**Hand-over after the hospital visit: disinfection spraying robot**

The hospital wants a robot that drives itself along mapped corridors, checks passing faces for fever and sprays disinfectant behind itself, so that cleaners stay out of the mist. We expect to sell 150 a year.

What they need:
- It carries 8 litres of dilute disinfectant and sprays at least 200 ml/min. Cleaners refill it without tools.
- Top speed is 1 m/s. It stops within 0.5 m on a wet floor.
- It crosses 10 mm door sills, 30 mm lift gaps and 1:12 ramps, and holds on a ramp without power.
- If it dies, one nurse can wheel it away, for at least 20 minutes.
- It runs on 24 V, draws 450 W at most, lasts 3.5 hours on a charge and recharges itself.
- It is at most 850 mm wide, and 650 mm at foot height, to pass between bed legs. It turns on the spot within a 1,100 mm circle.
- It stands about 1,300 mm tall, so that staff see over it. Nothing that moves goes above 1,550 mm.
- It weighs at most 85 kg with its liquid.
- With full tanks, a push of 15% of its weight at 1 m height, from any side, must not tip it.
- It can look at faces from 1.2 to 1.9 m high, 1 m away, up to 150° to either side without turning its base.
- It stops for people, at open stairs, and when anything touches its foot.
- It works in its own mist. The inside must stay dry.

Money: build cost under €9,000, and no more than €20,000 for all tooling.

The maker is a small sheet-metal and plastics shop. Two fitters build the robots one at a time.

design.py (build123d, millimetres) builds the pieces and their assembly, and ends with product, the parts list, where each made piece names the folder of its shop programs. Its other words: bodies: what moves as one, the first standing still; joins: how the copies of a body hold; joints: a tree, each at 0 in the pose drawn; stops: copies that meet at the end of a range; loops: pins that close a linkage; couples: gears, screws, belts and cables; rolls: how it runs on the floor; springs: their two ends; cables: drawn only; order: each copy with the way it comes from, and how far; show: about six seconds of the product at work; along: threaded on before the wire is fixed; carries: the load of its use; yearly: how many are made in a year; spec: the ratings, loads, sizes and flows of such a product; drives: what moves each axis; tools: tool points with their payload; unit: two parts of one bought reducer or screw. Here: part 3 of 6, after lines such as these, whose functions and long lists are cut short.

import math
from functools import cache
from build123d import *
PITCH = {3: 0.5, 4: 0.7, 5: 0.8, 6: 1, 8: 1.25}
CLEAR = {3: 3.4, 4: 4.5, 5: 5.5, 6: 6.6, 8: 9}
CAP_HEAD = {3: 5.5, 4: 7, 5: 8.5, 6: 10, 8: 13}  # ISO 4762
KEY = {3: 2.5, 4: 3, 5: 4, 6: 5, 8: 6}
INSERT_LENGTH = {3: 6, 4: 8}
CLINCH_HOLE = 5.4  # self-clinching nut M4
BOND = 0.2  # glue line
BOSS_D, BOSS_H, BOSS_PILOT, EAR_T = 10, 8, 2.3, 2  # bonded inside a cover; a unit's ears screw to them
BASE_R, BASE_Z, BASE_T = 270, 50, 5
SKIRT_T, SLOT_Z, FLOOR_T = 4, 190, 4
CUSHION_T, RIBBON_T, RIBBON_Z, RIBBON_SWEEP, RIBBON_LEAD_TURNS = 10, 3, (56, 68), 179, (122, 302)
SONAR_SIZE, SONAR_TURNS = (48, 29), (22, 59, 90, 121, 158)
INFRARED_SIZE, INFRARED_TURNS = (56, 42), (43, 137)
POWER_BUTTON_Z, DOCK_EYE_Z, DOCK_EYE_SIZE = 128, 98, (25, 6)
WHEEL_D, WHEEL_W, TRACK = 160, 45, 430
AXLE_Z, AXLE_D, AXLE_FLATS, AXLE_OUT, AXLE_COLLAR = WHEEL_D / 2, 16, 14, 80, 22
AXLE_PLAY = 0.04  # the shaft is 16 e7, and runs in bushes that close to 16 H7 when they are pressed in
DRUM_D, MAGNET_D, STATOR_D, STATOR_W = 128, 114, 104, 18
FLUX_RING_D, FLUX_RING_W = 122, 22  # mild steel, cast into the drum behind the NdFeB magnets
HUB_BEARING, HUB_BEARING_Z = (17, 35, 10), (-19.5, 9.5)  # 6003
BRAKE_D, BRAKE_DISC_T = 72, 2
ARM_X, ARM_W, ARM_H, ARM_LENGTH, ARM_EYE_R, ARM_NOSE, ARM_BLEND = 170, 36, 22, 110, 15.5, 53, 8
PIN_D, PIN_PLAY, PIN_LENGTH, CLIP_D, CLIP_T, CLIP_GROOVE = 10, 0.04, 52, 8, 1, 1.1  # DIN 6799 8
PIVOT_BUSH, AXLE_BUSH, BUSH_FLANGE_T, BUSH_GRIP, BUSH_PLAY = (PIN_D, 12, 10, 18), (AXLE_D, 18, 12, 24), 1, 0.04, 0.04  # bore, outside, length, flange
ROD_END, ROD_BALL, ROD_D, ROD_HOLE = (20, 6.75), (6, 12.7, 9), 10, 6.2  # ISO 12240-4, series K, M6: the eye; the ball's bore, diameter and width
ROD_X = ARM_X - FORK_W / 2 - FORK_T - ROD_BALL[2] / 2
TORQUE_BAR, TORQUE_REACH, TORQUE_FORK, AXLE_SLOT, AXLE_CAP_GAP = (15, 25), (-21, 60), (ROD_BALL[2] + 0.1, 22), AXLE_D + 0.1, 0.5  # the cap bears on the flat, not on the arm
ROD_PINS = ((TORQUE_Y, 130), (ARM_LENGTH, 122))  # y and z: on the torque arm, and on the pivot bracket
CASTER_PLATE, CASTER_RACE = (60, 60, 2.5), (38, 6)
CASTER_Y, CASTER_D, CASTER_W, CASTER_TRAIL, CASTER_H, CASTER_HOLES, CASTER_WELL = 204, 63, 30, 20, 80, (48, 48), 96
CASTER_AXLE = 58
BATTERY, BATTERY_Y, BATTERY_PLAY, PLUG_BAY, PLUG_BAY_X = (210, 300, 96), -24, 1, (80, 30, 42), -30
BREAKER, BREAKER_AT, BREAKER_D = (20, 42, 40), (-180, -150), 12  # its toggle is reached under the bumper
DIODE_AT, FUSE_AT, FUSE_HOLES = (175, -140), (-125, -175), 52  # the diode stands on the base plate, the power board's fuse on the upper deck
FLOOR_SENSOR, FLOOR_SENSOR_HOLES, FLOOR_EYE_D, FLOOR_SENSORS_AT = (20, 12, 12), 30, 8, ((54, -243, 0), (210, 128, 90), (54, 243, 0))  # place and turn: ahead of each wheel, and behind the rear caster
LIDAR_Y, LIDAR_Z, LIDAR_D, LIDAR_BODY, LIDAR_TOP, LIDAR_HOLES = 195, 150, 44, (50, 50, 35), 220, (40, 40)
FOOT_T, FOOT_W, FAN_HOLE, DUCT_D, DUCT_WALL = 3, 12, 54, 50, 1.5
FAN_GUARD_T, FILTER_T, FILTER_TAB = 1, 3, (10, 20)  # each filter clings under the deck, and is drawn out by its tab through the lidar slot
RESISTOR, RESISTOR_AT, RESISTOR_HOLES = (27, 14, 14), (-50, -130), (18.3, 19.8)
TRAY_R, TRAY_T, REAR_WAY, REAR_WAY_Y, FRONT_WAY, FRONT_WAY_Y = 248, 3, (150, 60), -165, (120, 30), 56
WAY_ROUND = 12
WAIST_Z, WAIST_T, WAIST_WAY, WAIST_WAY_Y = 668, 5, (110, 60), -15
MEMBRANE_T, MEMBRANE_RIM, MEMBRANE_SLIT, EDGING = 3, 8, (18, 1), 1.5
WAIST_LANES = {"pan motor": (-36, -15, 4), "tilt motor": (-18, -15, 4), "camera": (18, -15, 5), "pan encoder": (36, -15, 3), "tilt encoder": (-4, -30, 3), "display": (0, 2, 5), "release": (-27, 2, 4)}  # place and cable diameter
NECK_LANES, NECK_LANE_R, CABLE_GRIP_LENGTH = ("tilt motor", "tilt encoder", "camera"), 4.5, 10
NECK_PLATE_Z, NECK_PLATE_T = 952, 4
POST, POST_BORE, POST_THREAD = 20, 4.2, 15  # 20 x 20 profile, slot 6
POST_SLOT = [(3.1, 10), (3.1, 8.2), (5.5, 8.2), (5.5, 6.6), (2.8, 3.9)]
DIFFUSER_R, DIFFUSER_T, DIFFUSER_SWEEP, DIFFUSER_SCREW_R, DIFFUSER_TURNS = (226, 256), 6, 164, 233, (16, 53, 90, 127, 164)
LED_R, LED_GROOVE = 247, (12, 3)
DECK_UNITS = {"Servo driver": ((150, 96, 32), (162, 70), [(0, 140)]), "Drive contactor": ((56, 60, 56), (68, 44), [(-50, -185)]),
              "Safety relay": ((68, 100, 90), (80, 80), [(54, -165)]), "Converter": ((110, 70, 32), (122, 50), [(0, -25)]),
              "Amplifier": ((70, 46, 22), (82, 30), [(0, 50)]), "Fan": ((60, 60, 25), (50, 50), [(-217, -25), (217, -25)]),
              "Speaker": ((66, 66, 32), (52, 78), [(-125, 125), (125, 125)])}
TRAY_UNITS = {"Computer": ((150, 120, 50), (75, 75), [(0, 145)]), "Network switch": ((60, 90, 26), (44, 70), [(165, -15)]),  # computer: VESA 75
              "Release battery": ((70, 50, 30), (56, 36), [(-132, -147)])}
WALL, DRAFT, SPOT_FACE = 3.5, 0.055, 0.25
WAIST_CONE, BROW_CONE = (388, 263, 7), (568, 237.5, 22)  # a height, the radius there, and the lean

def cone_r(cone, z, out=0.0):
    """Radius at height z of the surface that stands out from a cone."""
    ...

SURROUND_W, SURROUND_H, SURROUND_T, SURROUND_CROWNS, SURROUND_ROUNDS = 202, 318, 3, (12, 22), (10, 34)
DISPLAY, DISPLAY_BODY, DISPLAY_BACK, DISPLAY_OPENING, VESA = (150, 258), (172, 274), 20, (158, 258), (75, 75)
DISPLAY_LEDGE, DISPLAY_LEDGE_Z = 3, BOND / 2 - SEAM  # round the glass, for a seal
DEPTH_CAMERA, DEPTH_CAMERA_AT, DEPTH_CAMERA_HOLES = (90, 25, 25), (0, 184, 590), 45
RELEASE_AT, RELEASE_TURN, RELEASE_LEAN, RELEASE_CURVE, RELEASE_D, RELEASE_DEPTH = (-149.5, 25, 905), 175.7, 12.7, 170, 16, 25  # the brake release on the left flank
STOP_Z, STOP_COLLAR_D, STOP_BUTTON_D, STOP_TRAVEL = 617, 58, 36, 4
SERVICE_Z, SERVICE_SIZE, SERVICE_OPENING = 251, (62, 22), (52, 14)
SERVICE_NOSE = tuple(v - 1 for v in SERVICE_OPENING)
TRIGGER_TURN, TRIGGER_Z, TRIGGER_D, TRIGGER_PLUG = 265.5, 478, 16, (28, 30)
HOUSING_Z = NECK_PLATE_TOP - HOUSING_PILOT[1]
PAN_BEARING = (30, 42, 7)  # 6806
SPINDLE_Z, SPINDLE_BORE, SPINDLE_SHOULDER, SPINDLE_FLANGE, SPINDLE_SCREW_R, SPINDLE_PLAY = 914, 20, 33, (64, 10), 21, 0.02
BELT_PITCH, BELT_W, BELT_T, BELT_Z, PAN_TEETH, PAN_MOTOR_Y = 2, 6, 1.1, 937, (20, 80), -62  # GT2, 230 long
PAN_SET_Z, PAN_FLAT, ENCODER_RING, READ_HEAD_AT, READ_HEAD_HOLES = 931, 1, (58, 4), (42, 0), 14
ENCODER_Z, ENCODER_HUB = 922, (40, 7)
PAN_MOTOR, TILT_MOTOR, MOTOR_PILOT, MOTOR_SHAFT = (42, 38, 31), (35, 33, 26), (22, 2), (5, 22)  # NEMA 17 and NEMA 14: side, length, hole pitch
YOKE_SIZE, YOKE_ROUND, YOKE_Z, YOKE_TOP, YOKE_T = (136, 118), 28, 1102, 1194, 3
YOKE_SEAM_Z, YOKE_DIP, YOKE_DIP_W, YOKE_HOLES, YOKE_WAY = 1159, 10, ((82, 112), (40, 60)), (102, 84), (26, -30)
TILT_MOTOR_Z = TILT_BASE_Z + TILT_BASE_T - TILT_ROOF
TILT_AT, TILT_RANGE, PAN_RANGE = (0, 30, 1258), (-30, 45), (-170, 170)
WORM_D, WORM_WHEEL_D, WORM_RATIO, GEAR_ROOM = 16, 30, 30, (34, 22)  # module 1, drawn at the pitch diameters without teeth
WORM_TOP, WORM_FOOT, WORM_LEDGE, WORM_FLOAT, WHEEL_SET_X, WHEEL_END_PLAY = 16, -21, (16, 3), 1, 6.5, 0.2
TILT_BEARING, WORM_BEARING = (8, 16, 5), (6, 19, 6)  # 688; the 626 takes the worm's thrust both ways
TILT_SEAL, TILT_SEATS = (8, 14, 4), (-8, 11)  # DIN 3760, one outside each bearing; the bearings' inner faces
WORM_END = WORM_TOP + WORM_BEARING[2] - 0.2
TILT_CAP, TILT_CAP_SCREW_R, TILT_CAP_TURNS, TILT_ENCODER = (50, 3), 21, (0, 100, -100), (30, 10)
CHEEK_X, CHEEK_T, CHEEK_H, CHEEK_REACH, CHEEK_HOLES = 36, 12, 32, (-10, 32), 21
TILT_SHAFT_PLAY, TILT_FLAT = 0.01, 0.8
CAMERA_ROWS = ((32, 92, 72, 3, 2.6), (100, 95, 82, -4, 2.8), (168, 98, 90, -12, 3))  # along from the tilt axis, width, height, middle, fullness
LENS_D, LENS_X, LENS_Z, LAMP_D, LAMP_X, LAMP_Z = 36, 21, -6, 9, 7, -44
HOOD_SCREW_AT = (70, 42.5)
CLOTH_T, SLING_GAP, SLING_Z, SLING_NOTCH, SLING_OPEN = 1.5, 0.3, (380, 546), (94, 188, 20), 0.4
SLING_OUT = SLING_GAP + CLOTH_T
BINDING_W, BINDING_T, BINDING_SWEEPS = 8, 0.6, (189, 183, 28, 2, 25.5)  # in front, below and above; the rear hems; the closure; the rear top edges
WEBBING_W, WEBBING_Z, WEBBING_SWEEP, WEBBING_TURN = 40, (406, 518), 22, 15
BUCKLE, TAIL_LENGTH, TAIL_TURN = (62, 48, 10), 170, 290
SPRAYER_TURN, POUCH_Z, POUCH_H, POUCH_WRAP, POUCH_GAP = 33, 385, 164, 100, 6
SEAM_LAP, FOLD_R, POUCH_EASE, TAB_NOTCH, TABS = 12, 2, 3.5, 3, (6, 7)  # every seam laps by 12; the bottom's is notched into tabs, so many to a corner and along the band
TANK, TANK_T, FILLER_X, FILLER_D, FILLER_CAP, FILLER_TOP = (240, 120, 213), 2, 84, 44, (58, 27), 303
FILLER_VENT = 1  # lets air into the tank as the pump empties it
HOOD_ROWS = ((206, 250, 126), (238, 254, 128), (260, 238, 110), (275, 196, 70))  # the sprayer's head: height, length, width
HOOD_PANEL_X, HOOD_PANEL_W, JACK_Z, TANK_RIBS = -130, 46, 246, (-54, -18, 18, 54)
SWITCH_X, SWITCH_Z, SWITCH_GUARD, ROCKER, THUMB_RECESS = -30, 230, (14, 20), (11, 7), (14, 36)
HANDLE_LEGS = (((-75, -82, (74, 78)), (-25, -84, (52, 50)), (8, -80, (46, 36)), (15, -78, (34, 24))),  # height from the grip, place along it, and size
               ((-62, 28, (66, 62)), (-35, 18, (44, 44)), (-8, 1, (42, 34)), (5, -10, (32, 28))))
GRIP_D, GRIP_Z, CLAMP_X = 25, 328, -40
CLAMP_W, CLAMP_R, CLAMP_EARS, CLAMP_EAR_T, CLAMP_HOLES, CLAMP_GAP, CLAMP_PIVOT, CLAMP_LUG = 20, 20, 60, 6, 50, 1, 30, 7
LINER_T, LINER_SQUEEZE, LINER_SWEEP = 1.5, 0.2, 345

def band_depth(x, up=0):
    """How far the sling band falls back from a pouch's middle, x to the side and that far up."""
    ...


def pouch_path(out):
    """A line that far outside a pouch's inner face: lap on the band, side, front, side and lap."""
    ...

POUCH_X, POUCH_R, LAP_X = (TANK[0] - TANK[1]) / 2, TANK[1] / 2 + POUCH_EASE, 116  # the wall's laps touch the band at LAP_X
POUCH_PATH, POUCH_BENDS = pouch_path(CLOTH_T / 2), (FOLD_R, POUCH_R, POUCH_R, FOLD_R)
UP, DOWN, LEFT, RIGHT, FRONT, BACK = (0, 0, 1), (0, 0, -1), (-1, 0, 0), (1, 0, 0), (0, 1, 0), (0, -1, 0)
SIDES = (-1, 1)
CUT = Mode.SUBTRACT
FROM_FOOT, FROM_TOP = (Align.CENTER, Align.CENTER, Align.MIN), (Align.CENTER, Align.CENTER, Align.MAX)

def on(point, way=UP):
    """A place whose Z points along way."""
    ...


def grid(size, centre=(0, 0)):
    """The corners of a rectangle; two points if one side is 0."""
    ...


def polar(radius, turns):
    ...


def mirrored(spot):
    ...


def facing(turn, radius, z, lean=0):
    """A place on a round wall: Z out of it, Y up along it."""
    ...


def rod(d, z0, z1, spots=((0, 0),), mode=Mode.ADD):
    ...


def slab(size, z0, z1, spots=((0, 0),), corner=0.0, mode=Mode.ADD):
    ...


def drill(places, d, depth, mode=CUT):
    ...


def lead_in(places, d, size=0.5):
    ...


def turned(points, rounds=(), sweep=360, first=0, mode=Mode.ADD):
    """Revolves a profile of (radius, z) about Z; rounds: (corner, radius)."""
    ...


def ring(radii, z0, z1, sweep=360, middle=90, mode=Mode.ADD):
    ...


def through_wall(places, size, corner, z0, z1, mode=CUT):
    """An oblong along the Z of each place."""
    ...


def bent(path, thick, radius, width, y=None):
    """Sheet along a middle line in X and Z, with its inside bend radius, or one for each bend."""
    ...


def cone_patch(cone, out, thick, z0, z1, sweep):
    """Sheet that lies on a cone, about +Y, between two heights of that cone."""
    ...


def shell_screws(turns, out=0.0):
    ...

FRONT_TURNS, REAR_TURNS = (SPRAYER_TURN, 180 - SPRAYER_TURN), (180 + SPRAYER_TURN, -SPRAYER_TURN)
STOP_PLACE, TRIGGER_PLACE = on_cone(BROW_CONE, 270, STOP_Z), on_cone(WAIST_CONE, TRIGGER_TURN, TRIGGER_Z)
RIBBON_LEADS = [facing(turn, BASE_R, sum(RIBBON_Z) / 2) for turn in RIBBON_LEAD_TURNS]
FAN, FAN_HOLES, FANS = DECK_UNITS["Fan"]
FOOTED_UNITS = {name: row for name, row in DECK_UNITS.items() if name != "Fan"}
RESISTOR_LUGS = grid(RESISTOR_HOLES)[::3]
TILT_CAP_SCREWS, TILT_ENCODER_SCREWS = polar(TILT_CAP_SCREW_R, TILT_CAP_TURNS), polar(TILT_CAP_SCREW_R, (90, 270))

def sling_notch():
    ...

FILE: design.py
@cache
def make_sling_band():
    with BuildPart() as sheet:
        cone_patch(WAIST_CONE, SLING_GAP, CLOTH_T, *SLING_Z, 360 - 2 * SLING_OPEN)
    with BuildPart() as part:
        thicken((sheet.faces().sort_by(SortBy.AREA)[-2] - sling_notch()).faces()[0], -CLOTH_T)
        drill(shell_screws(REAR_TURNS, 4), CLEAR[5], 8)  # for the anchors
        drill([TRIGGER_PLACE * Pos(0, 0, 4)], TRIGGER_D + 9, 8)
    return part.part


@cache
def binding(z0, z1, sweep):
    """Tape along an edge of the band. The half that folds behind the cloth is left out"""
    with BuildPart() as part:
        cone_patch(WAIST_CONE, SLING_OUT, BINDING_T, z0, z1, sweep)
    return part.part


@cache
def make_upper_binding():
    top = SLING_Z[1]
    with BuildPart() as edge:
        slab((600, 600), top - BINDING_W, top + 1)
        add(Pos(0, 0, -BINDING_W) * sling_notch())
    with BuildPart() as part:
        add(binding(*SLING_Z, BINDING_SWEEPS[1]))
        add(edge.part, mode=Mode.INTERSECT)
        add(sling_notch(), mode=CUT)
    return part.part


def webbing(z):
    with BuildPart() as part:
        cone_patch(WAIST_CONE, SLING_OUT, CLOTH_T, z - WEBBING_W / 2, z + WEBBING_W / 2, WEBBING_SWEEP)
    return part.part


@cache
def make_lower_webbing():
    return webbing(WEBBING_Z[0])


@cache
def make_upper_webbing():
    return webbing(WEBBING_Z[1])


@cache
def make_webbing_tail():
    with BuildPart() as part:
        slab((WEBBING_W, TAIL_LENGTH), 0, CLOTH_T, [(0, WEBBING_W / 2 - TAIL_LENGTH / 2)], 2)
    return part.part


@cache
def make_pouch_wall():
    """Z points out of the band and Y up it. Both ends fold outward, and are sewn flat on the band."""
    with BuildPart() as part:
        bent(POUCH_PATH, CLOTH_T, POUCH_BENDS, POUCH_H + CLOTH_T, -CLOTH_T)
    return part.part


@cache
def make_pouch_binding():
    """Tape round the pouch's mouth and down both of its seams."""
    path, fold = pouch_path(CLOTH_T + BINDING_T / 2), FOLD_R - BINDING_T
    with BuildPart() as part:
        bent(path, BINDING_T, (fold, POUCH_R + CLOTH_T, POUCH_R + CLOTH_T, fold), POUCH_H + CLOTH_T, -CLOTH_T)
        slab((2 * TANK[0], 2 * (POUCH_H - BINDING_W)), path[1][1] + FOLD_R, 2 * TANK[1], mode=CUT)
    return part.part


def pouch_floor():
    """The corners of the bottom's flat, anticlockwise; a tab folds up from each side."""
    fold, wrap = FOLD_R + CLOTH_T, math.radians(POUCH_WRAP)
    corner = [(POUCH_X + x, POUCH_GAP + TANK[1] / 2 + y) for x, y in polar(POUCH_R - fold, [90 - POUCH_WRAP * k / TABS[0] for k in range(TABS[0], -1, -1)])]
    back = lambda x: fold + 0.5 - band_depth(x)
    reach = corner[0][0]
    for _ in range(6):
        reach = corner[0][0] + (corner[0][1] - back(reach)) / math.tan(wrap)
    return [*((x, back(x)) for x in (reach * (2 * k / TABS[1] - 1) for k in range(TABS[1] + 1))), *corner, *((-x, y) for x, y in corner[::-1])]


POUCH_FLOOR = [Vector(p) for p in pouch_floor()]
# Each tab's root, with X pointing out of the flat, and its width
POUCH_TABS = [(Plane(origin=(a + b) / 2, x_dir=(b - a).cross(Vector(UP)), z_dir=UP).location, (b - a).length - TAB_NOTCH) for a, b in zip(POUCH_FLOOR, POUCH_FLOOR[1:] + POUCH_FLOOR[:1])]


@cache
def make_pouch_bottom():
    """Z points down. Its tabs turn up inside the pouch, and are sewn to the wall and the band."""
    side = FOLD_R + CLOTH_T / 2
    with BuildPart() as part:
        with BuildSketch():
            Polygon(*POUCH_FLOOR, align=None)
        extrude(amount=CLOTH_T, dir=UP)
        for root, wide in POUCH_TABS:
            with BuildPart(mode=Mode.PRIVATE) as tab:
                bent([(-1, CLOTH_T / 2), (side, CLOTH_T / 2), (side, -FOLD_R - SEAM_LAP)], CLOTH_T, FOLD_R, wide)
            add(root * tab.part)
    return part.part


def clamp_half():
    """Z is the wand's axis; the half stands on +Y."""
    shoulder = 2 * math.degrees(math.atan(CLAMP_LUG / CLAMP_R))
    with BuildPart() as part:
        with BuildSketch(Plane.XY.offset(-CLAMP_W / 2)) as side:
            Circle(CLAMP_R)
            Rectangle(CLAMP_EARS, 2 * CLAMP_EAR_T + CLAMP_GAP)
            fillet([v for v in side.vertices() if abs(v.X) < CLAMP_R - 0.1], 3.2)
            Polygon((CLAMP_LUG, CLAMP_R), (-CLAMP_LUG, CLAMP_R), *polar(CLAMP_R, (90 + shoulder, 90 - shoulder)), align=None)
            Circle(GRIP_D / 2 + LINER_T - LINER_SQUEEZE, mode=CUT)
            with Locations((0, CLAMP_GAP / 2)):
                Rectangle(100, 100, align=(Align.CENTER, Align.MAX), mode=CUT)
        extrude(amount=CLAMP_W)
    return part.part


CLAMP_SCREWS = [on((side * CLAMP_HOLES / 2, CLAMP_GAP / 2 + CLAMP_EAR_T, 0), FRONT) for side in SIDES]


@cache
def make_clamp_cap():
    with BuildPart() as part:
        add(clamp_half())
        drill(CLAMP_SCREWS, 3, CLAMP_EAR_T)
    return part.part


@cache
def make_clamp_body():
    """The lug's square corner stops the wand level, and its cut corner at 45 degrees."""
    reach = CLAMP_PIVOT - CLAMP_R - 0.1
    with BuildPart() as part:
        add(clamp_half())
        with BuildSketch(Plane.YZ) as lug:
            top, slope = CLAMP_PIVOT + reach, reach * math.tan(math.pi / 8)
            Polygon((CLAMP_R, -CLAMP_W / 2), (top, -CLAMP_W / 2), (top, slope), (top - CLAMP_W / 2 + slope, CLAMP_W / 2), (CLAMP_R, CLAMP_W / 2), align=None)
            fillet(lug.vertices().sort_by_distance((top, slope, 0))[0], reach)
        extrude(amount=CLAMP_LUG)
        fillet(part.edges().filter_by(Axis.Z).sort_by_distance((CLAMP_LUG, CLAMP_R, 0))[0], 3.2)
        drill([on((CLAMP_LUG, CLAMP_PIVOT, 0), RIGHT)], CLEAR[5], CLAMP_LUG)
        drill(CLAMP_SCREWS, CLEAR[3], CLAMP_EAR_T)
    return part.part


@cache
def make_clamp_liner():
    with BuildPart() as part:
        ring((GRIP_D / 2, GRIP_D / 2 + LINER_T), -CLAMP_W / 2, CLAMP_W / 2, LINER_SWEEP, 0)
    return part.part


# ================================================================ standard parts

def hexagon(flats, z0, z1, mode=Mode.ADD):
    with BuildSketch(Plane.XY.offset(z0)) as shape:
        RegularPolygon(flats / 2, 6, major_radius=False)
    extrude(shape.sketch, z1 - z0, dir=UP, mode=mode)


def shank(d, length):
    return [(0, -length), (0.38 * d, -length), (d / 2, 0.12 * d - length)]


@cache
def cap_screw(d, length):
    r = CAP_HEAD[d] / 2
    with BuildPart() as part:
        turned([*shank(d, length), (d / 2, 0), (r, 0), (r, 0.9 * d), (r - 0.1 * d, d), (0, d)])
        hexagon(KEY[d], 0.45 * d, d, CUT)
    return part.part


@cache
def button_screw(d, length):
    with BuildPart() as part:
        turned([*shank(d, length), (d / 2, 0), (0.95 * d, 0), (0.95 * d, 0.08 * d), (0.86 * d, 0.22 * d), (0.39 * d, 0.55 * d), (0, 0.55 * d)])
        hexagon(KEY[d] - (0.5 if d < 5 else 1), 0.2 * d, d, CUT)
    return part.part


@cache
def sunk_screw(d, length):
    with BuildPart() as part:
        turned([*shank(d, length), (d / 2, -0.62 * d), (1.12 * d, 0), (0, 0)])
        hexagon(KEY[d] - 0.5, -0.44 * d, 0, CUT)
    return part.part


@cache
def set_screw(d, length):
    with BuildPart() as part:
        turned([*shank(d, length), (d / 2, 0), (0, 0)])
        hexagon(d / 2, -0.45 * d, 0, CUT)
    return part.part


@cache
def tapping_screw(d, length):
    with BuildPart() as part:
        turned([(0, -length), (0.1 * d, -length), (d / 2, 0.8 * d - length), (d / 2, 0), (0.95 * d, 0), (0.95 * d, 0.48 * d), (0.62 * d, 0.83 * d), (0, 0.83 * d)])
        for size in ((d, 0.2 * d), (0.2 * d, d)):
            slab(size, 0.4 * d, d, mode=CUT)
    return part.part


@cache
def tube(bore, outside, z0, z1):
    """Washers, inserts, standoffs and bearing rings."""
    with BuildPart() as part:
        ring((bore / 2, outside / 2), z0, z1)
    return part.part


def insert(d):
    return tube(d, d + 1, -INSERT_LENGTH[d], 0)


def race(bearing):
    return bearing[0] + 0.32 * (bearing[1] - bearing[0])


@cache
def inner_ring(bearing):
    with BuildPart() as part:
        add(tube(bearing[0], race(bearing), 0, bearing[2]))
        add(tube(race(bearing) - 1, bearing[1], bearing[2] / 2 - 1.03, bearing[2] / 2 + 1.03), mode=CUT)
    return part.part


@cache
def outer_ring(bearing):
    """Its row of balls is one rib in the inner ring's groove"""
    with BuildPart() as part:
        add(tube(race(bearing) + 0.1, bearing[1], 0, bearing[2]))
        add(tube(race(bearing) - 0.9, race(bearing) + 1, bearing[2] / 2 - 1, bearing[2] / 2 + 1))
    return part.part


@cache
def dowel(d, length):
    with BuildPart() as part:
        turned([(0, 0), (0.4 * d, 0), (d / 2, 0.1 * d), (d / 2, length - 0.1 * d), (0.4 * d, length), (0, length)])
    return part.part


@cache
def make_e_clip():
    with BuildPart() as part:
        ring((CLIP_D / 2, CLIP_D), 0, CLIP_T)
        slab((CLIP_D, 0.85 * CLIP_D), 0, CLIP_T, [(-CLIP_D / 2, 0)], mode=CUT)
    return part.part


@cache
def flanged_bush(size):
    bore, outside, length, flange = size
    with BuildPart() as part:
        rod(outside + BUSH_GRIP, BUSH_FLANGE_T - length, 0)
        rod(flange, 0, BUSH_FLANGE_T)
        rod(bore + BUSH_PLAY, -length, BUSH_FLANGE_T, mode=CUT)
    return part.part


@cache
def make_tie_rod():
    """Two rod ends on a stud, along X from the first; Z is the way of their bolts."""
    length = math.dist(*ROD_PINS)
    with BuildPart() as part:
        rod(ROD_END[0], -ROD_END[1] / 2, ROD_END[1] / 2, [(0, 0), (length, 0)])
        drill([on((0, 0, 0), LEFT)], ROD_BALL[0], length, Mode.ADD)
        drill([on((16, 0, 0), LEFT), on((length - 16, 0, 0), RIGHT)], ROD_D, 18, Mode.ADD)  # shanks and lock nuts
        with Locations((0, 0, 0), (length, 0, 0)):
            Sphere(ROD_BALL[1] / 2 + 0.03, rotation=(0, 0, 90), mode=CUT)
    return part.part


@cache
def make_tie_rod_ball():
    bore, d, wide = ROD_BALL
    with BuildPart() as part:
        Sphere(d / 2)
        slab((2 * d, 2 * d), -wide / 2, wide / 2, mode=Mode.INTERSECT)
        rod(bore + 0.05, -d, d, mode=CUT)
    return part.part


@cache
def make_tilt_seal():
    """Z = 0 is its outer face; its lip is drawn into the shaft."""
    lip, case, wide = TILT_SEAL[0] / 2 - 0.1, TILT_SEAL[1] / 2 + 0.1, TILT_SEAL[2]
    with BuildPart() as part:
        turned([(lip + 0.4, 0), (case, 0), (case, -wide), (case - 1, -wide), (case - 1, -1), (lip + 1.2, -1), (lip + 1.2, 0.5 - wide), (lip + 0.4, 0.5 - wide), (lip, 1 - wide), (lip, 1.5 - wide)])
    return part.part


@cache
def make_slot_nut():
    """Z = 0 is the post's face; the nut lies along Y, and its sprung ball keeps it where it is set."""
    half = [(2.9, -0.5), (2.9, -1.8), (5.2, -1.8), (5.2, -3.3), (2.7, -5.8)]
    with BuildPart() as part:
        with BuildSketch(Plane.XZ):
            Polygon(*half, *((-x, z) for x, z in half[::-1]), align=None)
        extrude(amount=6, both=True)
        with Locations((0, 4.2, POST_SLOT[-1][1] - POST / 2 + 1.5)):
            Sphere(1.5)
        rod(5, -6, 0, mode=CUT)
    return part.part


@cache
def make_tie_rod_nut():
    with BuildPart() as part:
        hexagon(10, 0, 5.2)
        rod(9, 5.2, 7)
        rod(6, 0, 7, mode=CUT)
    return part.part


@cache
def clinch_nut():
    with BuildPart() as part:
        rod(CLINCH_HOLE, -0.9, 0)
        rod(7.9, 0, 2)
        rod(4, -0.9, 2, mode=CUT)
    return part.part


@cache
def make_aim_nut():
    with BuildPart() as part:
        rod(10, 0, 6.5)
        rod(20, 6.5, 11.5)
        rod(5, 0, 11.5, mode=CUT)
    return part.part


@cache
def grommet(hole, wall, lipped):
    """Z = 0 is the face that its flange lies on."""
    with BuildPart() as part:
        rod(hole + 0.3 * (not lipped), -wall, 0)
        rod(hole + 4, 0, 1.5)
        if lipped:
            rod(hole + 2, -wall - 1.5, -wall)
        rod(hole - 4, -wall - 2, 2, mode=CUT)
    return part.part


@cache
def edging(size):
    """Rubber channel round a cable way of the tray."""
    with BuildPart() as part:
        slab([v + 4 * EDGING for v in size], -EDGING, TRAY_T + EDGING, corner=WAY_ROUND + 2 * EDGING)
        slab([v + 6 * EDGING for v in size], 0, TRAY_T, corner=WAY_ROUND, mode=CUT)
        slab(size, 0, TRAY_T, corner=WAY_ROUND)
        slab([v - 2 * EDGING for v in size], -EDGING, TRAY_T + EDGING, corner=WAY_ROUND - EDGING, mode=CUT)
    return part.part


NECK_WAYS = dict(zip(NECK_LANES, polar(NECK_LANE_R, (90, 210, 330))))

@cache
def make_cable_grip():
    """It turns the head's cables with the spindle, so that their twist lies below it. Its slits are left out"""
    with BuildPart() as part:
        rod(SPINDLE_BORE + 0.4, 0, CABLE_GRIP_LENGTH)
        for name, spot in NECK_WAYS.items():
            rod(WAIST_LANES[name][2], 0, CABLE_GRIP_LENGTH, [spot], CUT)
    return part.part


LID_WAYS = {name: (x, YOKE_WAY[1] + y) for name, (x, y) in NECK_WAYS.items()}


@cache
def make_lid_grommet():
    """Its membrane closes round each cable. Its slits are left out"""
    with BuildPart() as part:
        add(grommet(YOKE_WAY[0], YOKE_T, True))
        rod(YOKE_WAY[0] - 2, -YOKE_T - 1.5, -YOKE_T)
        for name, spot in NECK_WAYS.items():
            rod(WAIST_LANES[name][2], -2 * YOKE_T, 0, [spot], CUT)
    return part.part


@cache
def panel_nut(d):
    with BuildPart() as part:
        hexagon(d + 5, 0, 4)
        rod(d, 0, 4, mode=CUT)
    return part.part


# ================================================================ bought units

def threads(spots, d, z0, z1):
    return [{"male": False, "d": d, "pitch": PITCH[d], "from": [x, y, z0], "to": [x, y, z1]} for x, y in spots]


@cache
def make_hub_stator():
    """The fixed shaft with its flats and collar, and the wound stator. Z points outboard."""
    with BuildPart() as part:
        ring((STATOR_D / 2 - 20, STATOR_D / 2), -STATOR_W / 2, STATOR_W / 2)
        with PolarLocations(STATOR_D / 2 - 6, 18):
            Box(16, 4, STATOR_W, mode=CUT)
        with PolarLocations(STATOR_D / 2 - 9, 18, start_angle=10):
            Box(12, 11, STATOR_W + 10)
        rod(STATOR_D - 38, -3, 3)
        rod(22, HUB_BEARING_Z[0] + HUB_BEARING[2], HUB_BEARING_Z[1])
        rod(HUB_BEARING[0], -WHEEL_W / 2, HUB_BEARING_Z[1] + HUB_BEARING[2] - 0.5)
        rod(AXLE_D - AXLE_PLAY, -AXLE_OUT, -WHEEL_W / 2)
        rod(AXLE_COLLAR, ARM_X + ARM_W / 2 + BUSH_FLANGE_T + BUSH_PLAY - TRACK / 2, HUB_BEARING_Z[0])
        slab((4, AXLE_D), -AXLE_OUT, ROD_X + TORQUE_BAR[0] / 2 - TRACK / 2, mirrored((AXLE_FLATS / 2 + 2, 0)), mode=CUT)
        rod(7, -AXLE_OUT, -6, mode=CUT)
    return part.part


@cache
def make_hub_drum():
    r, wall, seat = DRUM_D / 2, HUB_BEARING_Z[1] + HUB_BEARING[2], HUB_BEARING[1] / 2
    with BuildPart() as part:
        turned([(0, wall), (seat, wall), (seat, HUB_BEARING_Z[1]), (seat + 4, HUB_BEARING_Z[1]), (seat + 4, wall - 1), (MAGNET_D / 2, wall - 1), (MAGNET_D / 2, -18), (r, -18), (r, WHEEL_W / 2), (0, WHEEL_W / 2)])
        rod(24, wall, wall + 1, mode=CUT)
        ring((MAGNET_D / 2, FLUX_RING_D / 2), -FLUX_RING_W / 2, FLUX_RING_W / 2, mode=CUT)
    return part.part


@cache
def make_hub_cover():
    r, seat, z = DRUM_D / 2, HUB_BEARING[1] / 2, HUB_BEARING_Z[0]
    with BuildPart() as part:
        turned([(12, -WHEEL_W / 2), (r, -WHEEL_W / 2), (r, -18), (seat + 4, -18), (seat + 4, z + HUB_BEARING[2]), (seat, z + HUB_BEARING[2]), (seat, z), (12, z)])
        rod(6, -WHEEL_W / 2 - 1.5, -WHEEL_W / 2, polar(r - 4, range(0, 360, 60)))
    return part.part


@cache
def make_hub_brake():
    """Coil, springs and pressure plate, on the stator's web; drawn released."""
    with BuildPart() as part:
        ring((22.5, STATOR_D / 2 - 20.5), -STATOR_W / 2 - 0.5, -3)
        ring((22.5, BRAKE_D / 2), BRAKE_DISC_T + 0.2 - 18, -STATOR_W / 2 - 0.5)
    return part.part


@cache
def make_hub_magnets():
    with BuildPart() as part:
        ring((STATOR_D / 2 + 0.7, MAGNET_D / 2), -STATOR_W / 2, STATOR_W / 2)
        with PolarLocations(STATOR_D / 2, 20):
            Box(7, 1.5, STATOR_W, mode=CUT)
    return part.part


@cache
def make_tyre():
    with BuildPart() as part:
        turned([(DRUM_D / 2, -WHEEL_W / 2), (WHEEL_D / 2, -WHEEL_W / 2), (WHEEL_D / 2, WHEEL_W / 2), (DRUM_D / 2, WHEEL_W / 2)], [(1, 9), (2, 9)])
    return part.part


CASTER_PLATE_Z = CASTER_H - CASTER_PLATE[2]
CASTER_SWIVEL_Z = CASTER_PLATE_Z - CASTER_RACE[1]


@cache
def make_caster_mount():
    with BuildPart() as part:
        slab(CASTER_PLATE, CASTER_PLATE_Z, CASTER_H, corner=5)
        rod(CASTER_RACE[0], CASTER_SWIVEL_Z, CASTER_PLATE_Z)
        rod(12, CASTER_SWIVEL_Z - 5, CASTER_SWIVEL_Z)
        rod(20, CASTER_SWIVEL_Z - 8, CASTER_SWIVEL_Z - 4.1)
        rod(CLEAR[5], CASTER_PLATE_Z, CASTER_H, grid(CASTER_HOLES), CUT)
    return part.part


@cache
def make_caster_fork():
    axle, top, inside = (-CASTER_TRAIL, CASTER_D / 2), CASTER_SWIVEL_Z - 0.05, CASTER_W / 2 + 0.2
    with BuildPart() as part:
        with BuildSketch(Plane.YZ) as side:
            Polygon((axle[0] - 9, axle[1] - 8), (axle[0] + 7, axle[1] - 8), (19, top - 12), (19, top), (-22, top), align=None)
            fillet(side.vertices().group_by(Axis.Y)[0], 6)
        extrude(amount=inside + 2.5, both=True)
        slab((2 * inside, 100), 0, top - 4, mode=CUT)
        rod(12.1, top - 5, top, mode=CUT)
        drill([on((CASTER_AXLE / 2, *axle), RIGHT)], 8, CASTER_AXLE, Mode.ADD)
        for x in (inside + 2.5, -inside - 10.5):
            with BuildSketch(Plane.YZ.offset(x)):
                with Locations(axle):
                    RegularPolygon(6.5, 6, major_radius=False)
            extrude(amount=8)
    return part.part


@cache
def make_caster_wheel():
    with BuildPart() as part:
        turned([(4.05, -CASTER_W / 2), (CASTER_D / 2, -CASTER_W / 2), (CASTER_D / 2, CASTER_W / 2), (4.05, CASTER_W / 2)], [(1, 7), (2, 7)])
    return part.part


@cache
def make_battery():
    with BuildPart() as part:
        slab(BATTERY, 0, BATTERY[2], corner=8)
        slab((PLUG_BAY[0], 2 * PLUG_BAY[1]), BATTERY[2] - PLUG_BAY[2], BATTERY[2], [(PLUG_BAY_X, -BATTERY[1] / 2)], 4, CUT)  # bay of its plug
    return part.part


@cache
def make_fuse_holder():
    with BuildPart() as part:
        slab((22, FUSE_HOLES + 12), 0, 5, corner=4)
        slab((22, FUSE_HOLES - 12), 5, 30, corner=3)
        rod(CLEAR[4], 0, 5, grid((0, FUSE_HOLES)), CUT)
    return part.part


@cache
def make_main_breaker():
    """Z = 0 is its shoulder; the bush and the toggle point down."""
    with BuildPart() as part:
        slab(BREAKER, 0, BREAKER[2], corner=2)
        rod(BREAKER_D, -BASE_T - 6, 0)
        rod(6, -BASE_T - 16, -BASE_T - 6)
    return part.part


@cache
def make_floor_sensor():
    """It looks along Z, through the plate that its ears are screwed to."""
    with BuildPart() as part:
        slab(FLOOR_SENSOR, -FLOOR_SENSOR[2], 0, corner=2)
        slab((FLOOR_SENSOR_HOLES + 8, FLOOR_SENSOR[1]), -EAR_T, 0, corner=4)
        rod(CLEAR[3], -EAR_T, 0, grid((FLOOR_SENSOR_HOLES, 0)), CUT)
        rod(FLOOR_EYE_D - 2, -1, 0, mode=CUT)
    return part.part


@cache
def make_bumper_cushion():
    with BuildPart() as part:
        ring((BASE_R, BASE_R + CUSHION_T), *RIBBON_Z, RIBBON_SWEEP)
        drill([RIBBON_LEADS[0] * Pos(0, 0, CUSHION_T + 1)], 5, CUSHION_T + 2)
    return part.part


@cache
def make_bumper_switch():
    with BuildPart() as part:
        ring((BASE_R + CUSHION_T, BASE_R + CUSHION_T + RIBBON_T), *RIBBON_Z, RIBBON_SWEEP)
    return part.part


@cache
def make_lidar():
    with BuildPart() as part:
        slab(LIDAR_BODY, 0, LIDAR_BODY[2], corner=4)
        rod(LIDAR_D, LIDAR_BODY[2], LIDAR_TOP - LIDAR_Z)
        fillet(part.edges().sort_by(Axis.Z)[-1], 3)
        rod(3, 0, 8, grid(LIDAR_HOLES), CUT)
    return part.part


def ears(size):
    return grid((0, size[1] + BOSS_D + 2))


def ear_seat(wall):
    return -wall - BOND / 2 - BOSS_H


def panel_unit(size, corner, proud, wall=SKIRT_T):
    """A flat face that fills its opening; its two ears are screwed to bosses inside the wall. Z points out of it."""
    seat = ear_seat(wall)
    with BuildPart() as part:
        through_wall([Pos()], size, corner, seat - EAR_T, proud, Mode.ADD)
        slab((BOSS_D, size[1] + 2 * BOSS_D + 2), seat - EAR_T, seat, corner=4)
        rod(CLEAR[3], seat - EAR_T, seat, ears(size), CUT)
    return part.part


@cache
def make_sonar():
    with BuildPart() as part:
        add(panel_unit(SONAR_SIZE, SONAR_SIZE[1], 1))
        rod(16, 0.2, 1, grid((20, 0)), CUT)  # sender and receiver
    return part.part


@cache
def make_infrared_sensor():
    return panel_unit(INFRARED_SIZE, 3, 1)


@cache
def make_dock_eye():
    return panel_unit(DOCK_EYE_SIZE, DOCK_EYE_SIZE[1], 0)


@cache
def make_power_button():
    with BuildPart() as part:
        turned([(0, -30), (11, -30), (11, 0), (14, 0), (14, 1), (12, 2.5), (9.5, 2.5), (9.5, 1.5), (9, 1.5), (9, 2.5), (0, 2.5)])
    return part.part


@cache
def make_release_button():
    r = RELEASE_D / 2
    with BuildPart() as part:
        turned([(0, -RELEASE_DEPTH), (r, -RELEASE_DEPTH), (r, 0), (r + 2, 0), (r + 2, 0.8), (r + 1, 1.5), (r - 1.5, 1.5), (r - 1.5, 1), (r - 2, 1), (r - 2, 1.5), (0, 1.5)])
    return part.part


@cache
def make_precharge_resistor():
    """Wire-wound in a ribbed aluminium case, with two lugs."""
    with BuildPart() as part:
        slab(RESISTOR, 0, RESISTOR[2])
        slab((RESISTOR[0], 1.5), RESISTOR[2] - 2, RESISTOR[2], [(0, y) for y in (-3.5, 0, 3.5)], mode=CUT)
        slab((8, 9), 0, EAR_T, RESISTOR_LUGS, 1)
        rod(CLEAR[3], 0, EAR_T, RESISTOR_LUGS, CUT)
    return part.part


@cache
def make_service_socket():
    return panel_unit(SERVICE_NOSE, SERVICE_NOSE[1], -3, WALL)


@cache
def make_service_plug():
    with BuildPart() as part:
        through_wall([Pos()], SERVICE_SIZE, SERVICE_SIZE[1], 0, 1.5, Mode.ADD)
        through_wall([Pos()], [v + 0.3 for v in SERVICE_OPENING], SERVICE_SIZE[1], -2.8, 0, Mode.ADD)
        through_wall([Pos(14, 0, 0)], (16, 8), 1, 1, 1.5)
    return part.part


@cache
def make_stop_switch():
    with BuildPart() as part:
        turned([(0, -42), (11, -42), (11, 0.05), (STOP_COLLAR_D / 2, 0.05), (STOP_COLLAR_D / 2, 3), (22, 5), (15, 5), (15, 11), (7.1, 11), (7.1, -2), (9.1, -2), (9.1, -5 - STOP_TRAVEL), (0, -5 - STOP_TRAVEL)])
    return part.part


@cache
def make_stop_button():
    r, z = STOP_BUTTON_D / 2, 11.5 + STOP_TRAVEL
    with BuildPart() as part:
        turned([(0, -5), (9, -5), (9, -2), (7, -2), (7, z), (r, z), (r, z + 10), (0, z + 12)], [(6, 5)])
    return part.part


@cache
def make_trigger_socket():
    with BuildPart() as part:
        turned([(0, -20), (TRIGGER_D / 2, -20), (TRIGGER_D / 2, 0.1), (11, 0.1), (11, 3), (5, 3), (5, -10), (0, -10)])
    return part.part


@cache
def make_trigger_plug():
    with BuildPart() as part:
        slab(TRIGGER_PLUG, 3, 23, corner=4)
        fillet(part.edges().group_by(Axis.Z)[-1], 2)
        rod(10, -9, 3)
    return part.part


@cache
def electric_unit(name):
    """A cased unit. Those of the upper deck are screwed down from above, those of the tray from below."""
    size, pattern, _ = (DECK_UNITS | TRAY_UNITS)[name]
    with BuildPart() as part:
        slab(size, 0, size[2], corner=3)
        if name in FOOTED_UNITS:
            slab([max(a, b + FOOT_W) for a, b in zip(size, pattern)], 0, FOOT_T, corner=3)
        if name == "Fan":
            rod(size[0] - 4, 0, size[2], mode=CUT)
            rod(26, 0, size[2] - 2)
            slab((size[0] - 2, 3), 0, 3)
            with PolarLocations(19, 7):
                with Locations(Pos(0, 0, 14) * Rot(40, 0, 0)):
                    Box(15, 16, 1.2)
        elif name == "Speaker":
            with Locations((0, 0, 0)):
                Cone(27, 10, 14, align=FROM_FOOT, mode=CUT)
        elif name in ("Computer", "Converter", "Servo driver"):
            slab((4, size[1]), size[2] - 6, size[2], [(x, 0) for x in range(12 - size[0] // 2, size[0] // 2 - 8, 9)], mode=CUT)
        else:
            slab((size[0] - 10, 8), size[2] - 5, size[2], grid((0, size[1] - 16)), mode=CUT)
        if name in TRAY_UNITS:
            rod(4, 0, 10, grid(pattern), CUT)
        else:
            rod(CLEAR[4], 0, size[2], grid(pattern), CUT)
    return part.part


def fan_grille(thick):
    """The tips of the fan's screws locate it."""
    with BuildPart() as part:
        slab(FAN, 0, thick, corner=3)
        rod(FAN_HOLE, 0, thick, mode=CUT)
        slab((1.5, FAN_HOLE + 2), 0, FAN_GUARD_T, [(x, 0) for x in range(-21, 22, 7)])
        rod(CLEAR[5], 0, thick, grid(FAN_HOLES), CUT)
    return part.part


@cache
def make_fan_guard():
    return fan_grille(FAN_GUARD_T)


@cache
def make_fan_filter():
    """Magnetic frame, grille and tab; the mat that lies in it is left out"""
    with BuildPart() as part:
        add(fan_grille(FILTER_T))
        slab(FILTER_TAB, FILTER_T - 1, FILTER_T, [((FAN[0] + FILTER_TAB[0]) / 2 - 2, 0)], 2)
    return part.part


@cache
def make_antenna():
    with BuildPart() as part:
        turned([(0, -WAIST_T - 3), (3, -WAIST_T - 3), (3, 0), (5, 0), (5, 25), (3.5, 100), (0, 100)], [(5, 3)])
    return part.part


@cache
def make_light_strip():
    with BuildPart() as part:
        ring((LED_R - 5, LED_R + 5), -2.5, 0, DIFFUSER_TURNS[-1] - DIFFUSER_TURNS[0] + 5)
    return part.part


@cache
def make_display():
    with BuildPart() as part:
        slab(DISPLAY_BODY, -DISPLAY_BACK, -WALL - 1, corner=12)
        slab([v + 2 * DISPLAY_LEDGE for v in DISPLAY], -WALL - 1, DISPLAY_LEDGE_Z, corner=5)
        slab(DISPLAY, DISPLAY_LEDGE_Z, SURROUND_T, corner=2)
        rod(4, -DISPLAY_BACK, 8 - DISPLAY_BACK, grid(VESA), CUT)
    return part.part


@cache
def make_depth_camera():
    with BuildPart() as part:
        through_wall([facing(90, 0, DEPTH_CAMERA[2] / 2)], DEPTH_CAMERA[:2], DEPTH_CAMERA[2], -DEPTH_CAMERA[1] / 2, DEPTH_CAMERA[1] / 2, Mode.ADD)
        drill([on((x, DEPTH_CAMERA[1] / 2, DEPTH_CAMERA[2] / 2), FRONT) for x in (-30, -12, 8, 28)], 9, 1.5)
        rod(3, 0, 7, grid((DEPTH_CAMERA_HOLES, 0)), CUT)
    return part.part


@cache
def stepper(size):
    """Z = 0 is the mounting face, with its four M3 threads; the body lies below it."""
    side, length, pitch = size
    with BuildPart() as part:
        slab((side, side), -length, 0)
        chamfer(part.edges().filter_by(Axis.Z), 3.5)
        rod(MOTOR_PILOT[0] - 0.04, 0, MOTOR_PILOT[1])
        rod(MOTOR_SHAFT[0] + 0.1, -length + 4, MOTOR_PILOT[1], mode=CUT)
        rod(0.6 * side + 0.4, -length + 7, -7, mode=CUT)
        rod(3, -6, 0, grid((pitch, pitch)), CUT)
        rod(6, -length, 3 - length, grid((pitch, pitch)), CUT)
    return part.part


@cache
def stepper_rotor(size):
    side, length, _ = size
    with BuildPart() as part:
        rod(MOTOR_SHAFT[0], -length + 4.1, MOTOR_SHAFT[1])
        rod(0.6 * side, -length + 7.1, -7.1)
        slab((1, 5), 5, MOTOR_SHAFT[1], [(MOTOR_SHAFT[0] / 2, 0)], mode=CUT)
    return part.part


def tip_d(teeth):
    return teeth * BELT_PITCH / math.pi - 0.51


def belt_teeth(teeth):
    r = tip_d(teeth) / 2
    rod(2 * r, -0.5, BELT_W + 0.5)
    rod(1.1, -0.5, BELT_W + 0.5, polar(r - 0.2, [360 * k / teeth for k in range(teeth)]), CUT)
    for z in (-1.5, BELT_W + 0.5):
        rod(2 * r + 4, z, z + 1)


MOTOR_SET_Z = BELT_W + 5


@cache
def make_motor_pulley():
    with BuildPart() as part:
        belt_teeth(PAN_TEETH[0])
        rod(14, BELT_W + 1.5, BELT_W + 8.5)
        rod(MOTOR_SHAFT[0], -2, 20, mode=CUT)
        drill([on((0, -8, MOTOR_SET_Z), BACK)], 3, 8)
    return part.part


@cache
def make_pan_pulley():
    """Its nose bears on the lower bearing's inner ring."""
    with BuildPart() as part:
        belt_teeth(PAN_TEETH[1])
        rod(44, ENCODER_Z + ENCODER_RING[1] - BELT_Z, -1.5)
        rod(SPINDLE_SHOULDER, BELT_W + 1.5, HOUSING_Z - BELT_Z)
        rod(PAN_BEARING[0], -20, 20, mode=CUT)
        drill([on((side * 23, 0, PAN_SET_Z - BELT_Z), (side, 0, 0)) for side in SIDES], 4, 10)
    return part.part


@cache
def make_pan_belt():
    """Drawn without its teeth"""
    small, large = (tip_d(n) / 2 for n in PAN_TEETH)
    turn = math.degrees(math.asin((large - small) / -PAN_MOTOR_Y))
    with BuildPart() as part:
        for more, mode in ((BELT_T, Mode.ADD), (0, CUT)):
            big, little = polar(large + more, (-turn, 90, 180 + turn)), [(x, y + PAN_MOTOR_Y) for x, y in polar(small + more, (180 + turn, 270, -turn))]
            with BuildSketch():
                with BuildLine():
                    ThreePointArc(*big)
                    Line(big[2], little[0])
                    ThreePointArc(*little)
                    Line(little[2], big[0])
                make_face()
            extrude(amount=BELT_W, dir=UP, mode=mode)
    return part.part


@cache
def make_encoder_ring():
    with BuildPart() as part:
        rod(ENCODER_RING[0], 0, ENCODER_RING[1])
        rod(ENCODER_HUB[0], -ENCODER_HUB[1], 0)
        rod(PAN_BEARING[0], -ENCODER_HUB[1], ENCODER_RING[1], mode=CUT)
        drill([on((0, -ENCODER_HUB[0] / 2, -ENCODER_HUB[1] / 2), BACK)], 3, 8)
    return part.part


@cache
def make_read_head():
    drop = NECK_PLATE_Z - ENCODER_Z
    with BuildPart() as part:
        slab((10, 22), -drop, 0, corner=2)
        slab((8, 14), -drop, ENCODER_RING[1] - drop, [(ENCODER_RING[0] / 2 + 4.5 - READ_HEAD_AT[0], 0)])
        rod(CLEAR[3], -drop, 0, grid((0, READ_HEAD_HOLES)), CUT)
    return part.part


@cache
def make_worm():
    """Z = 0 is level with the tilt axis. A screw clamps its journal in the bearing; its D bore slides on the motor's shaft, which so bears no thrust."""
    r, journal, top, bore = WORM_D / 2 - 0.1, (WORM_BEARING[0] - TILT_SHAFT_PLAY) / 2, WORM_END, MOTOR_SHAFT[0] + 0.02
    with BuildPart() as part:
        turned([(0, WORM_FOOT), (6.5, WORM_FOOT), (6.5, -13), (r, -13), (r, 12), (4.25, 12), (4.25, WORM_TOP), (journal, WORM_TOP), (journal, top - 0.5), (journal - 0.5, top), (0, top)])
        with BuildSketch(Plane.XY.offset(WORM_FOOT)):
            Circle(bore / 2)
            with Locations((0, -bore / 2)):
                Rectangle(bore, 1, mode=CUT)
        extrude(amount=MOTOR_SHAFT[1] + TILT_MOTOR_Z - TILT_AT[2] + WORM_FLOAT - WORM_FOOT, mode=CUT)
        lead_in([on((0, 0, WORM_FOOT), DOWN)], bore)
        drill([on((0, 0, top))], 3, 8)
    return part.part


@cache
def make_worm_wheel():
    with BuildPart() as part:
        rod(WORM_WHEEL_D - 0.2, -4, 4)
        rod(18, 4, TILT_SEATS[1] - 1)
        rod(10.4, TILT_SEATS[0] + WHEEL_END_PLAY / 2, TILT_SEATS[1] - WHEEL_END_PLAY / 2)
        rod(TILT_BEARING[0], *TILT_SEATS, mode=CUT)
        drill([on((-10, 0, WHEEL_SET_X), LEFT)], 4, 10)
    return part.part


@cache
def make_tilt_encoder():
    with BuildPart() as part:
        rod(TILT_ENCODER[0], 0, TILT_ENCODER[1])
        slab((9, 2 * TILT_CAP_SCREW_R + 9), 0, 3, corner=4)
        rod(14.2, 0, TILT_ENCODER[1], mode=CUT)
        rod(CLEAR[3], 0, 3, TILT_ENCODER_SCREWS, CUT)
    return part.part


def camera_shape(more, rows=CAMERA_ROWS):
    """The camera's case along Y from the tilt axis."""
    sections = []
    for y, wide, high, middle, full in rows:
        reach = lambda t: (abs(math.cos(t)) ** full + abs(math.sin(t)) ** full) ** (-1 / full)
        turns = [math.tau * k / 32 - math.pi / 2 for k in range(32)]
        sections.append(Wire([Edge.make_spline([Vector((wide / 2 + more) * reach(t) * math.cos(t), y, middle + (high / 2 + more) * reach(t) * math.sin(t)) for t in turns], periodic=True, parameters=list(range(33)))]))
    return Solid.make_loft(sections)


CAMERA_FACE = CAMERA_ROWS[-1][0]
LENSES, LAMPS = ([on((side * x, CAMERA_FACE - 3, z), FRONT) for side in SIDES] for x, z in ((LENS_X, LENS_Z), (LAMP_X, LAMP_Z)))
CAMERA_HOLES = grid((2 * CHEEK_X, CHEEK_HOLES))


@cache
def make_camera():
    with BuildPart() as part:
        add(camera_shape(0))
        drill([place * Pos(0, 0, 3) for place in LENSES], LENS_D + 9, 1.5)
        through_wall([facing(90, CAMERA_FACE, LENS_Z)], (2 * LENS_X, LENS_D), 1, -1.5, 0)
        through_wall([facing(90, CAMERA_FACE, LAMP_Z)], (2 * LAMP_X + LAMP_D + 7, LAMP_D + 7), LAMP_D, -1.5, 0)
        drill([place * Pos(0, 0, 3) for place in LENSES], LENS_D, 3)
        drill([place * Pos(0, 0, 3) for place in LAMPS], LAMP_D, 3)
        drill([on((x, CAMERA_ROWS[0][0], z), BACK) for x, z in CAMERA_HOLES], 4, 11)
    return part.part


@cache
def make_camera_hood():
    back, front = CAMERA_ROWS[0][0], CAMERA_FACE
    with BuildPart() as part:
        add(camera_shape(2.5))
        add(camera_shape(0.05, ((back - 1, *CAMERA_ROWS[0][1:]), CAMERA_ROWS[1], (front + 1, *CAMERA_ROWS[2][1:]))), mode=CUT)
        with BuildSketch(Plane.YZ):
            Polygon((back + 3, 14), (front - 40, -2), (front - 14, -22), (front - 1, -14), (front - 1, 60), (back + 3, 60), align=None)
        extrude(amount=60, both=True, mode=Mode.INTERSECT)
        y, z = HOOD_SCREW_AT  # the head of its screw
        rod(9, z - 3, z, [(0, y)])
        slab((9, 1.2), z - 1, z, [(0, y)], mode=CUT)
    return part.part


@cache
def lens(d):
    with BuildPart() as part:
        turned([(0, 0), (d / 2, 0), (d / 2, 1.2), (0, 2.4)])
    return part.part


@cache
def make_buckle_half():
    """Half of a side-release buckle, lying on the webbing's end. Z points out of the band. Its prongs are left out"""
    wide, high, thick = BUCKLE
    radius = cone_r(WAIST_CONE, WEBBING_Z[0], SLING_OUT + CLOTH_T)
    with BuildPart() as part:
        slab((wide / 2, high), -3, thick - 3, [(wide / 4, 0)], 4)
        fillet(part.edges().group_by(Axis.Z)[-1], 2)
        slab((3, WEBBING_W), -3, thick, [(wide / 2 - 7, 0)], mode=CUT)
        rod(16, -3, thick, grid((0, high + 9), (11, 0)), CUT)
        drill([on((0, 50, -radius), FRONT)], 2 * radius, 100)
    return part.part


@cache
def make_sprayer_tank():
    """X points to the filler."""
    with BuildPart() as part:
        through_wall([Pos()], TANK[:2], TANK[1], 0, TANK[2], Mode.ADD)
        fillet(part.edges().group_by(Axis.Z)[0], 14)
        slab((3, TANK[1] + 1.4), 20, HOOD_ROWS[0][0] - 1, [(x, 0) for x in TANK_RIBS], 0.6)
        rod(FILLER_D, TANK[2], FILLER_TOP - 3, [(FILLER_X, 0)])
        with BuildPart(mode=Mode.PRIVATE) as room:
            through_wall([Pos()], [v - 2 * TANK_T for v in TANK[:2]], TANK[1], TANK_T, TANK[2] - TANK_T, Mode.ADD)
            fillet(room.edges().group_by(Axis.Z)[0], 14 - TANK_T)
        add(room.part, mode=CUT)
        rod(FILLER_D - 2 * TANK_T, TANK[2] - 5, FILLER_TOP, [(FILLER_X, 0)], CUT)
        rod(7.92, TANK[2] - 5, TANK[2], mode=CUT)  # grips the suction tube
    return part.part


def hood_shape(inset):
    sections = []
    for k, (z, length, wide) in enumerate(HOOD_ROWS):
        with BuildSketch(Plane.XY.offset(z - inset * (k > 0 or inset > 0))) as plan:
            SlotOverall(length - 2 * inset, wide - 2 * inset)
        sections.append(plan.sketch)
    return loft(sections, mode=Mode.PRIVATE)


THUMB_PLACE = facing(0, 28, GRIP_Z - 18, 36)
SWITCH_GUARDS = [Pos(SWITCH_X, 0, 0) * facing(turn, HOOD_ROWS[1][2] / 2 + 3, SWITCH_Z) for turn in (90, 270)]
ROCKER_PLACE = SWITCH_GUARDS[1] * Pos(0, -5, -4)


@cache
def make_sprayer_head():
    with BuildPart() as part:
        add(hood_shape(0))
        for leg in HANDLE_LEGS:
            for z, x, size in leg:
                with BuildSketch(Plane.XY.offset(GRIP_Z + z)):
                    with Locations((x, 0)):
                        RectangleRounded(*size, min(size) / 2 - 2)
            loft()
        with BuildLine(Plane.XZ) as grip:
            FilletPolyline((-75, GRIP_Z), (-5, GRIP_Z), (50, GRIP_Z - 70), radius=25)
        with BuildSketch(Plane(origin=(-75, 0, GRIP_Z), z_dir=RIGHT)):
            Circle(GRIP_D / 2)
        sweep(path=grip.line)
        through_wall([THUMB_PLACE], THUMB_RECESS, 3, -6, 6)
        with BuildSketch(Plane.XZ):
            Polygon((HOOD_PANEL_X, HOOD_ROWS[0][0]), (HOOD_PANEL_X + 30, HOOD_ROWS[0][0]), (HOOD_PANEL_X + 30, JACK_Z + 44), (HOOD_PANEL_X, JACK_Z + 10), align=None)
        extrude(amount=HOOD_PANEL_W / 2, both=True)
        slab((2, 1), HOOD_ROWS[0][0], JACK_Z + 12, [(HOOD_PANEL_X, 0)], mode=CUT)  # seam of the halves
        drill([on((HOOD_PANEL_X - 3, 0, JACK_Z), LEFT)], 11, 5, Mode.ADD)  # DC jack 5.5 x 2.1
        drill([on((HOOD_PANEL_X - 3, 0, JACK_Z), LEFT)], 5.5, 3)
        rod(14, HOOD_ROWS[0][0] - 14, HOOD_ROWS[1][0] + 2, [(HOOD_ROWS[1][1] / 2 + 3, 0)])  # hose outlet
        through_wall(SWITCH_GUARDS, SWITCH_GUARD, 2, -12, 0, Mode.ADD)
        through_wall([ROCKER_PLACE], ROCKER, 1, 0, 5)
        add(hood_shape(3).split(Plane.XY.offset(TANK[2])), mode=CUT)
        through_wall([Pos()], TANK[:2], TANK[1], TANK[2] - 35, TANK[2])
        rod(FILLER_D + 1, TANK[2], FILLER_TOP, [(FILLER_X, 0)], CUT)
    return part.part


@cache
def make_sprayer_switch():
    """A rocker, left switched on."""
    with BuildPart() as part:
        slab(ROCKER, 0, 6.5, corner=1)
        drill([on((2, ROCKER[1], 24.5), FRONT)], 40, 2 * ROCKER[1])
    return part.part


@cache
def make_sprayer_trigger():
    with BuildPart() as part:
        slab(THUMB_RECESS, -6, -4, corner=3)
        slab([v - 1 for v in THUMB_RECESS], -4, -1, corner=2.5)
        fillet(part.edges().group_by(Axis.Z)[-1], 1.5)
    return part.part


@cache
def make_filler_cap():
    r, high = FILLER_CAP[0] / 2, FILLER_CAP[1]
    with BuildPart() as part:
        turned([(FILLER_D / 2, -high), (r, -high), (r, 0), (0, 0), (0, -3), (FILLER_D / 2, -3)], [(2, 6)])
        rod(18, -1.5, 0, mode=CUT)
        rod(FILLER_VENT, -high, 0, mode=CUT)
        rod(4, -high, -7, polar(r + 1.2, range(0, 360, 15)), CUT)
    return part.part


@cache
def make_sprayer_pump():
    """Diaphragm pump and motor on the tank's lid, with the suction tube and strainer."""
    with BuildPart() as part:
        slab((40, 40), TANK[2], TANK[2] + 36, corner=5)
        drill([on((-70, 0, TANK[2] + 18), LEFT)], 28, 52, Mode.ADD)
        rod(8, 20, TANK[2])
        rod(20, 6, 24)
        rod(5, 6, TANK[2] + 10, mode=CUT)
    return part.part
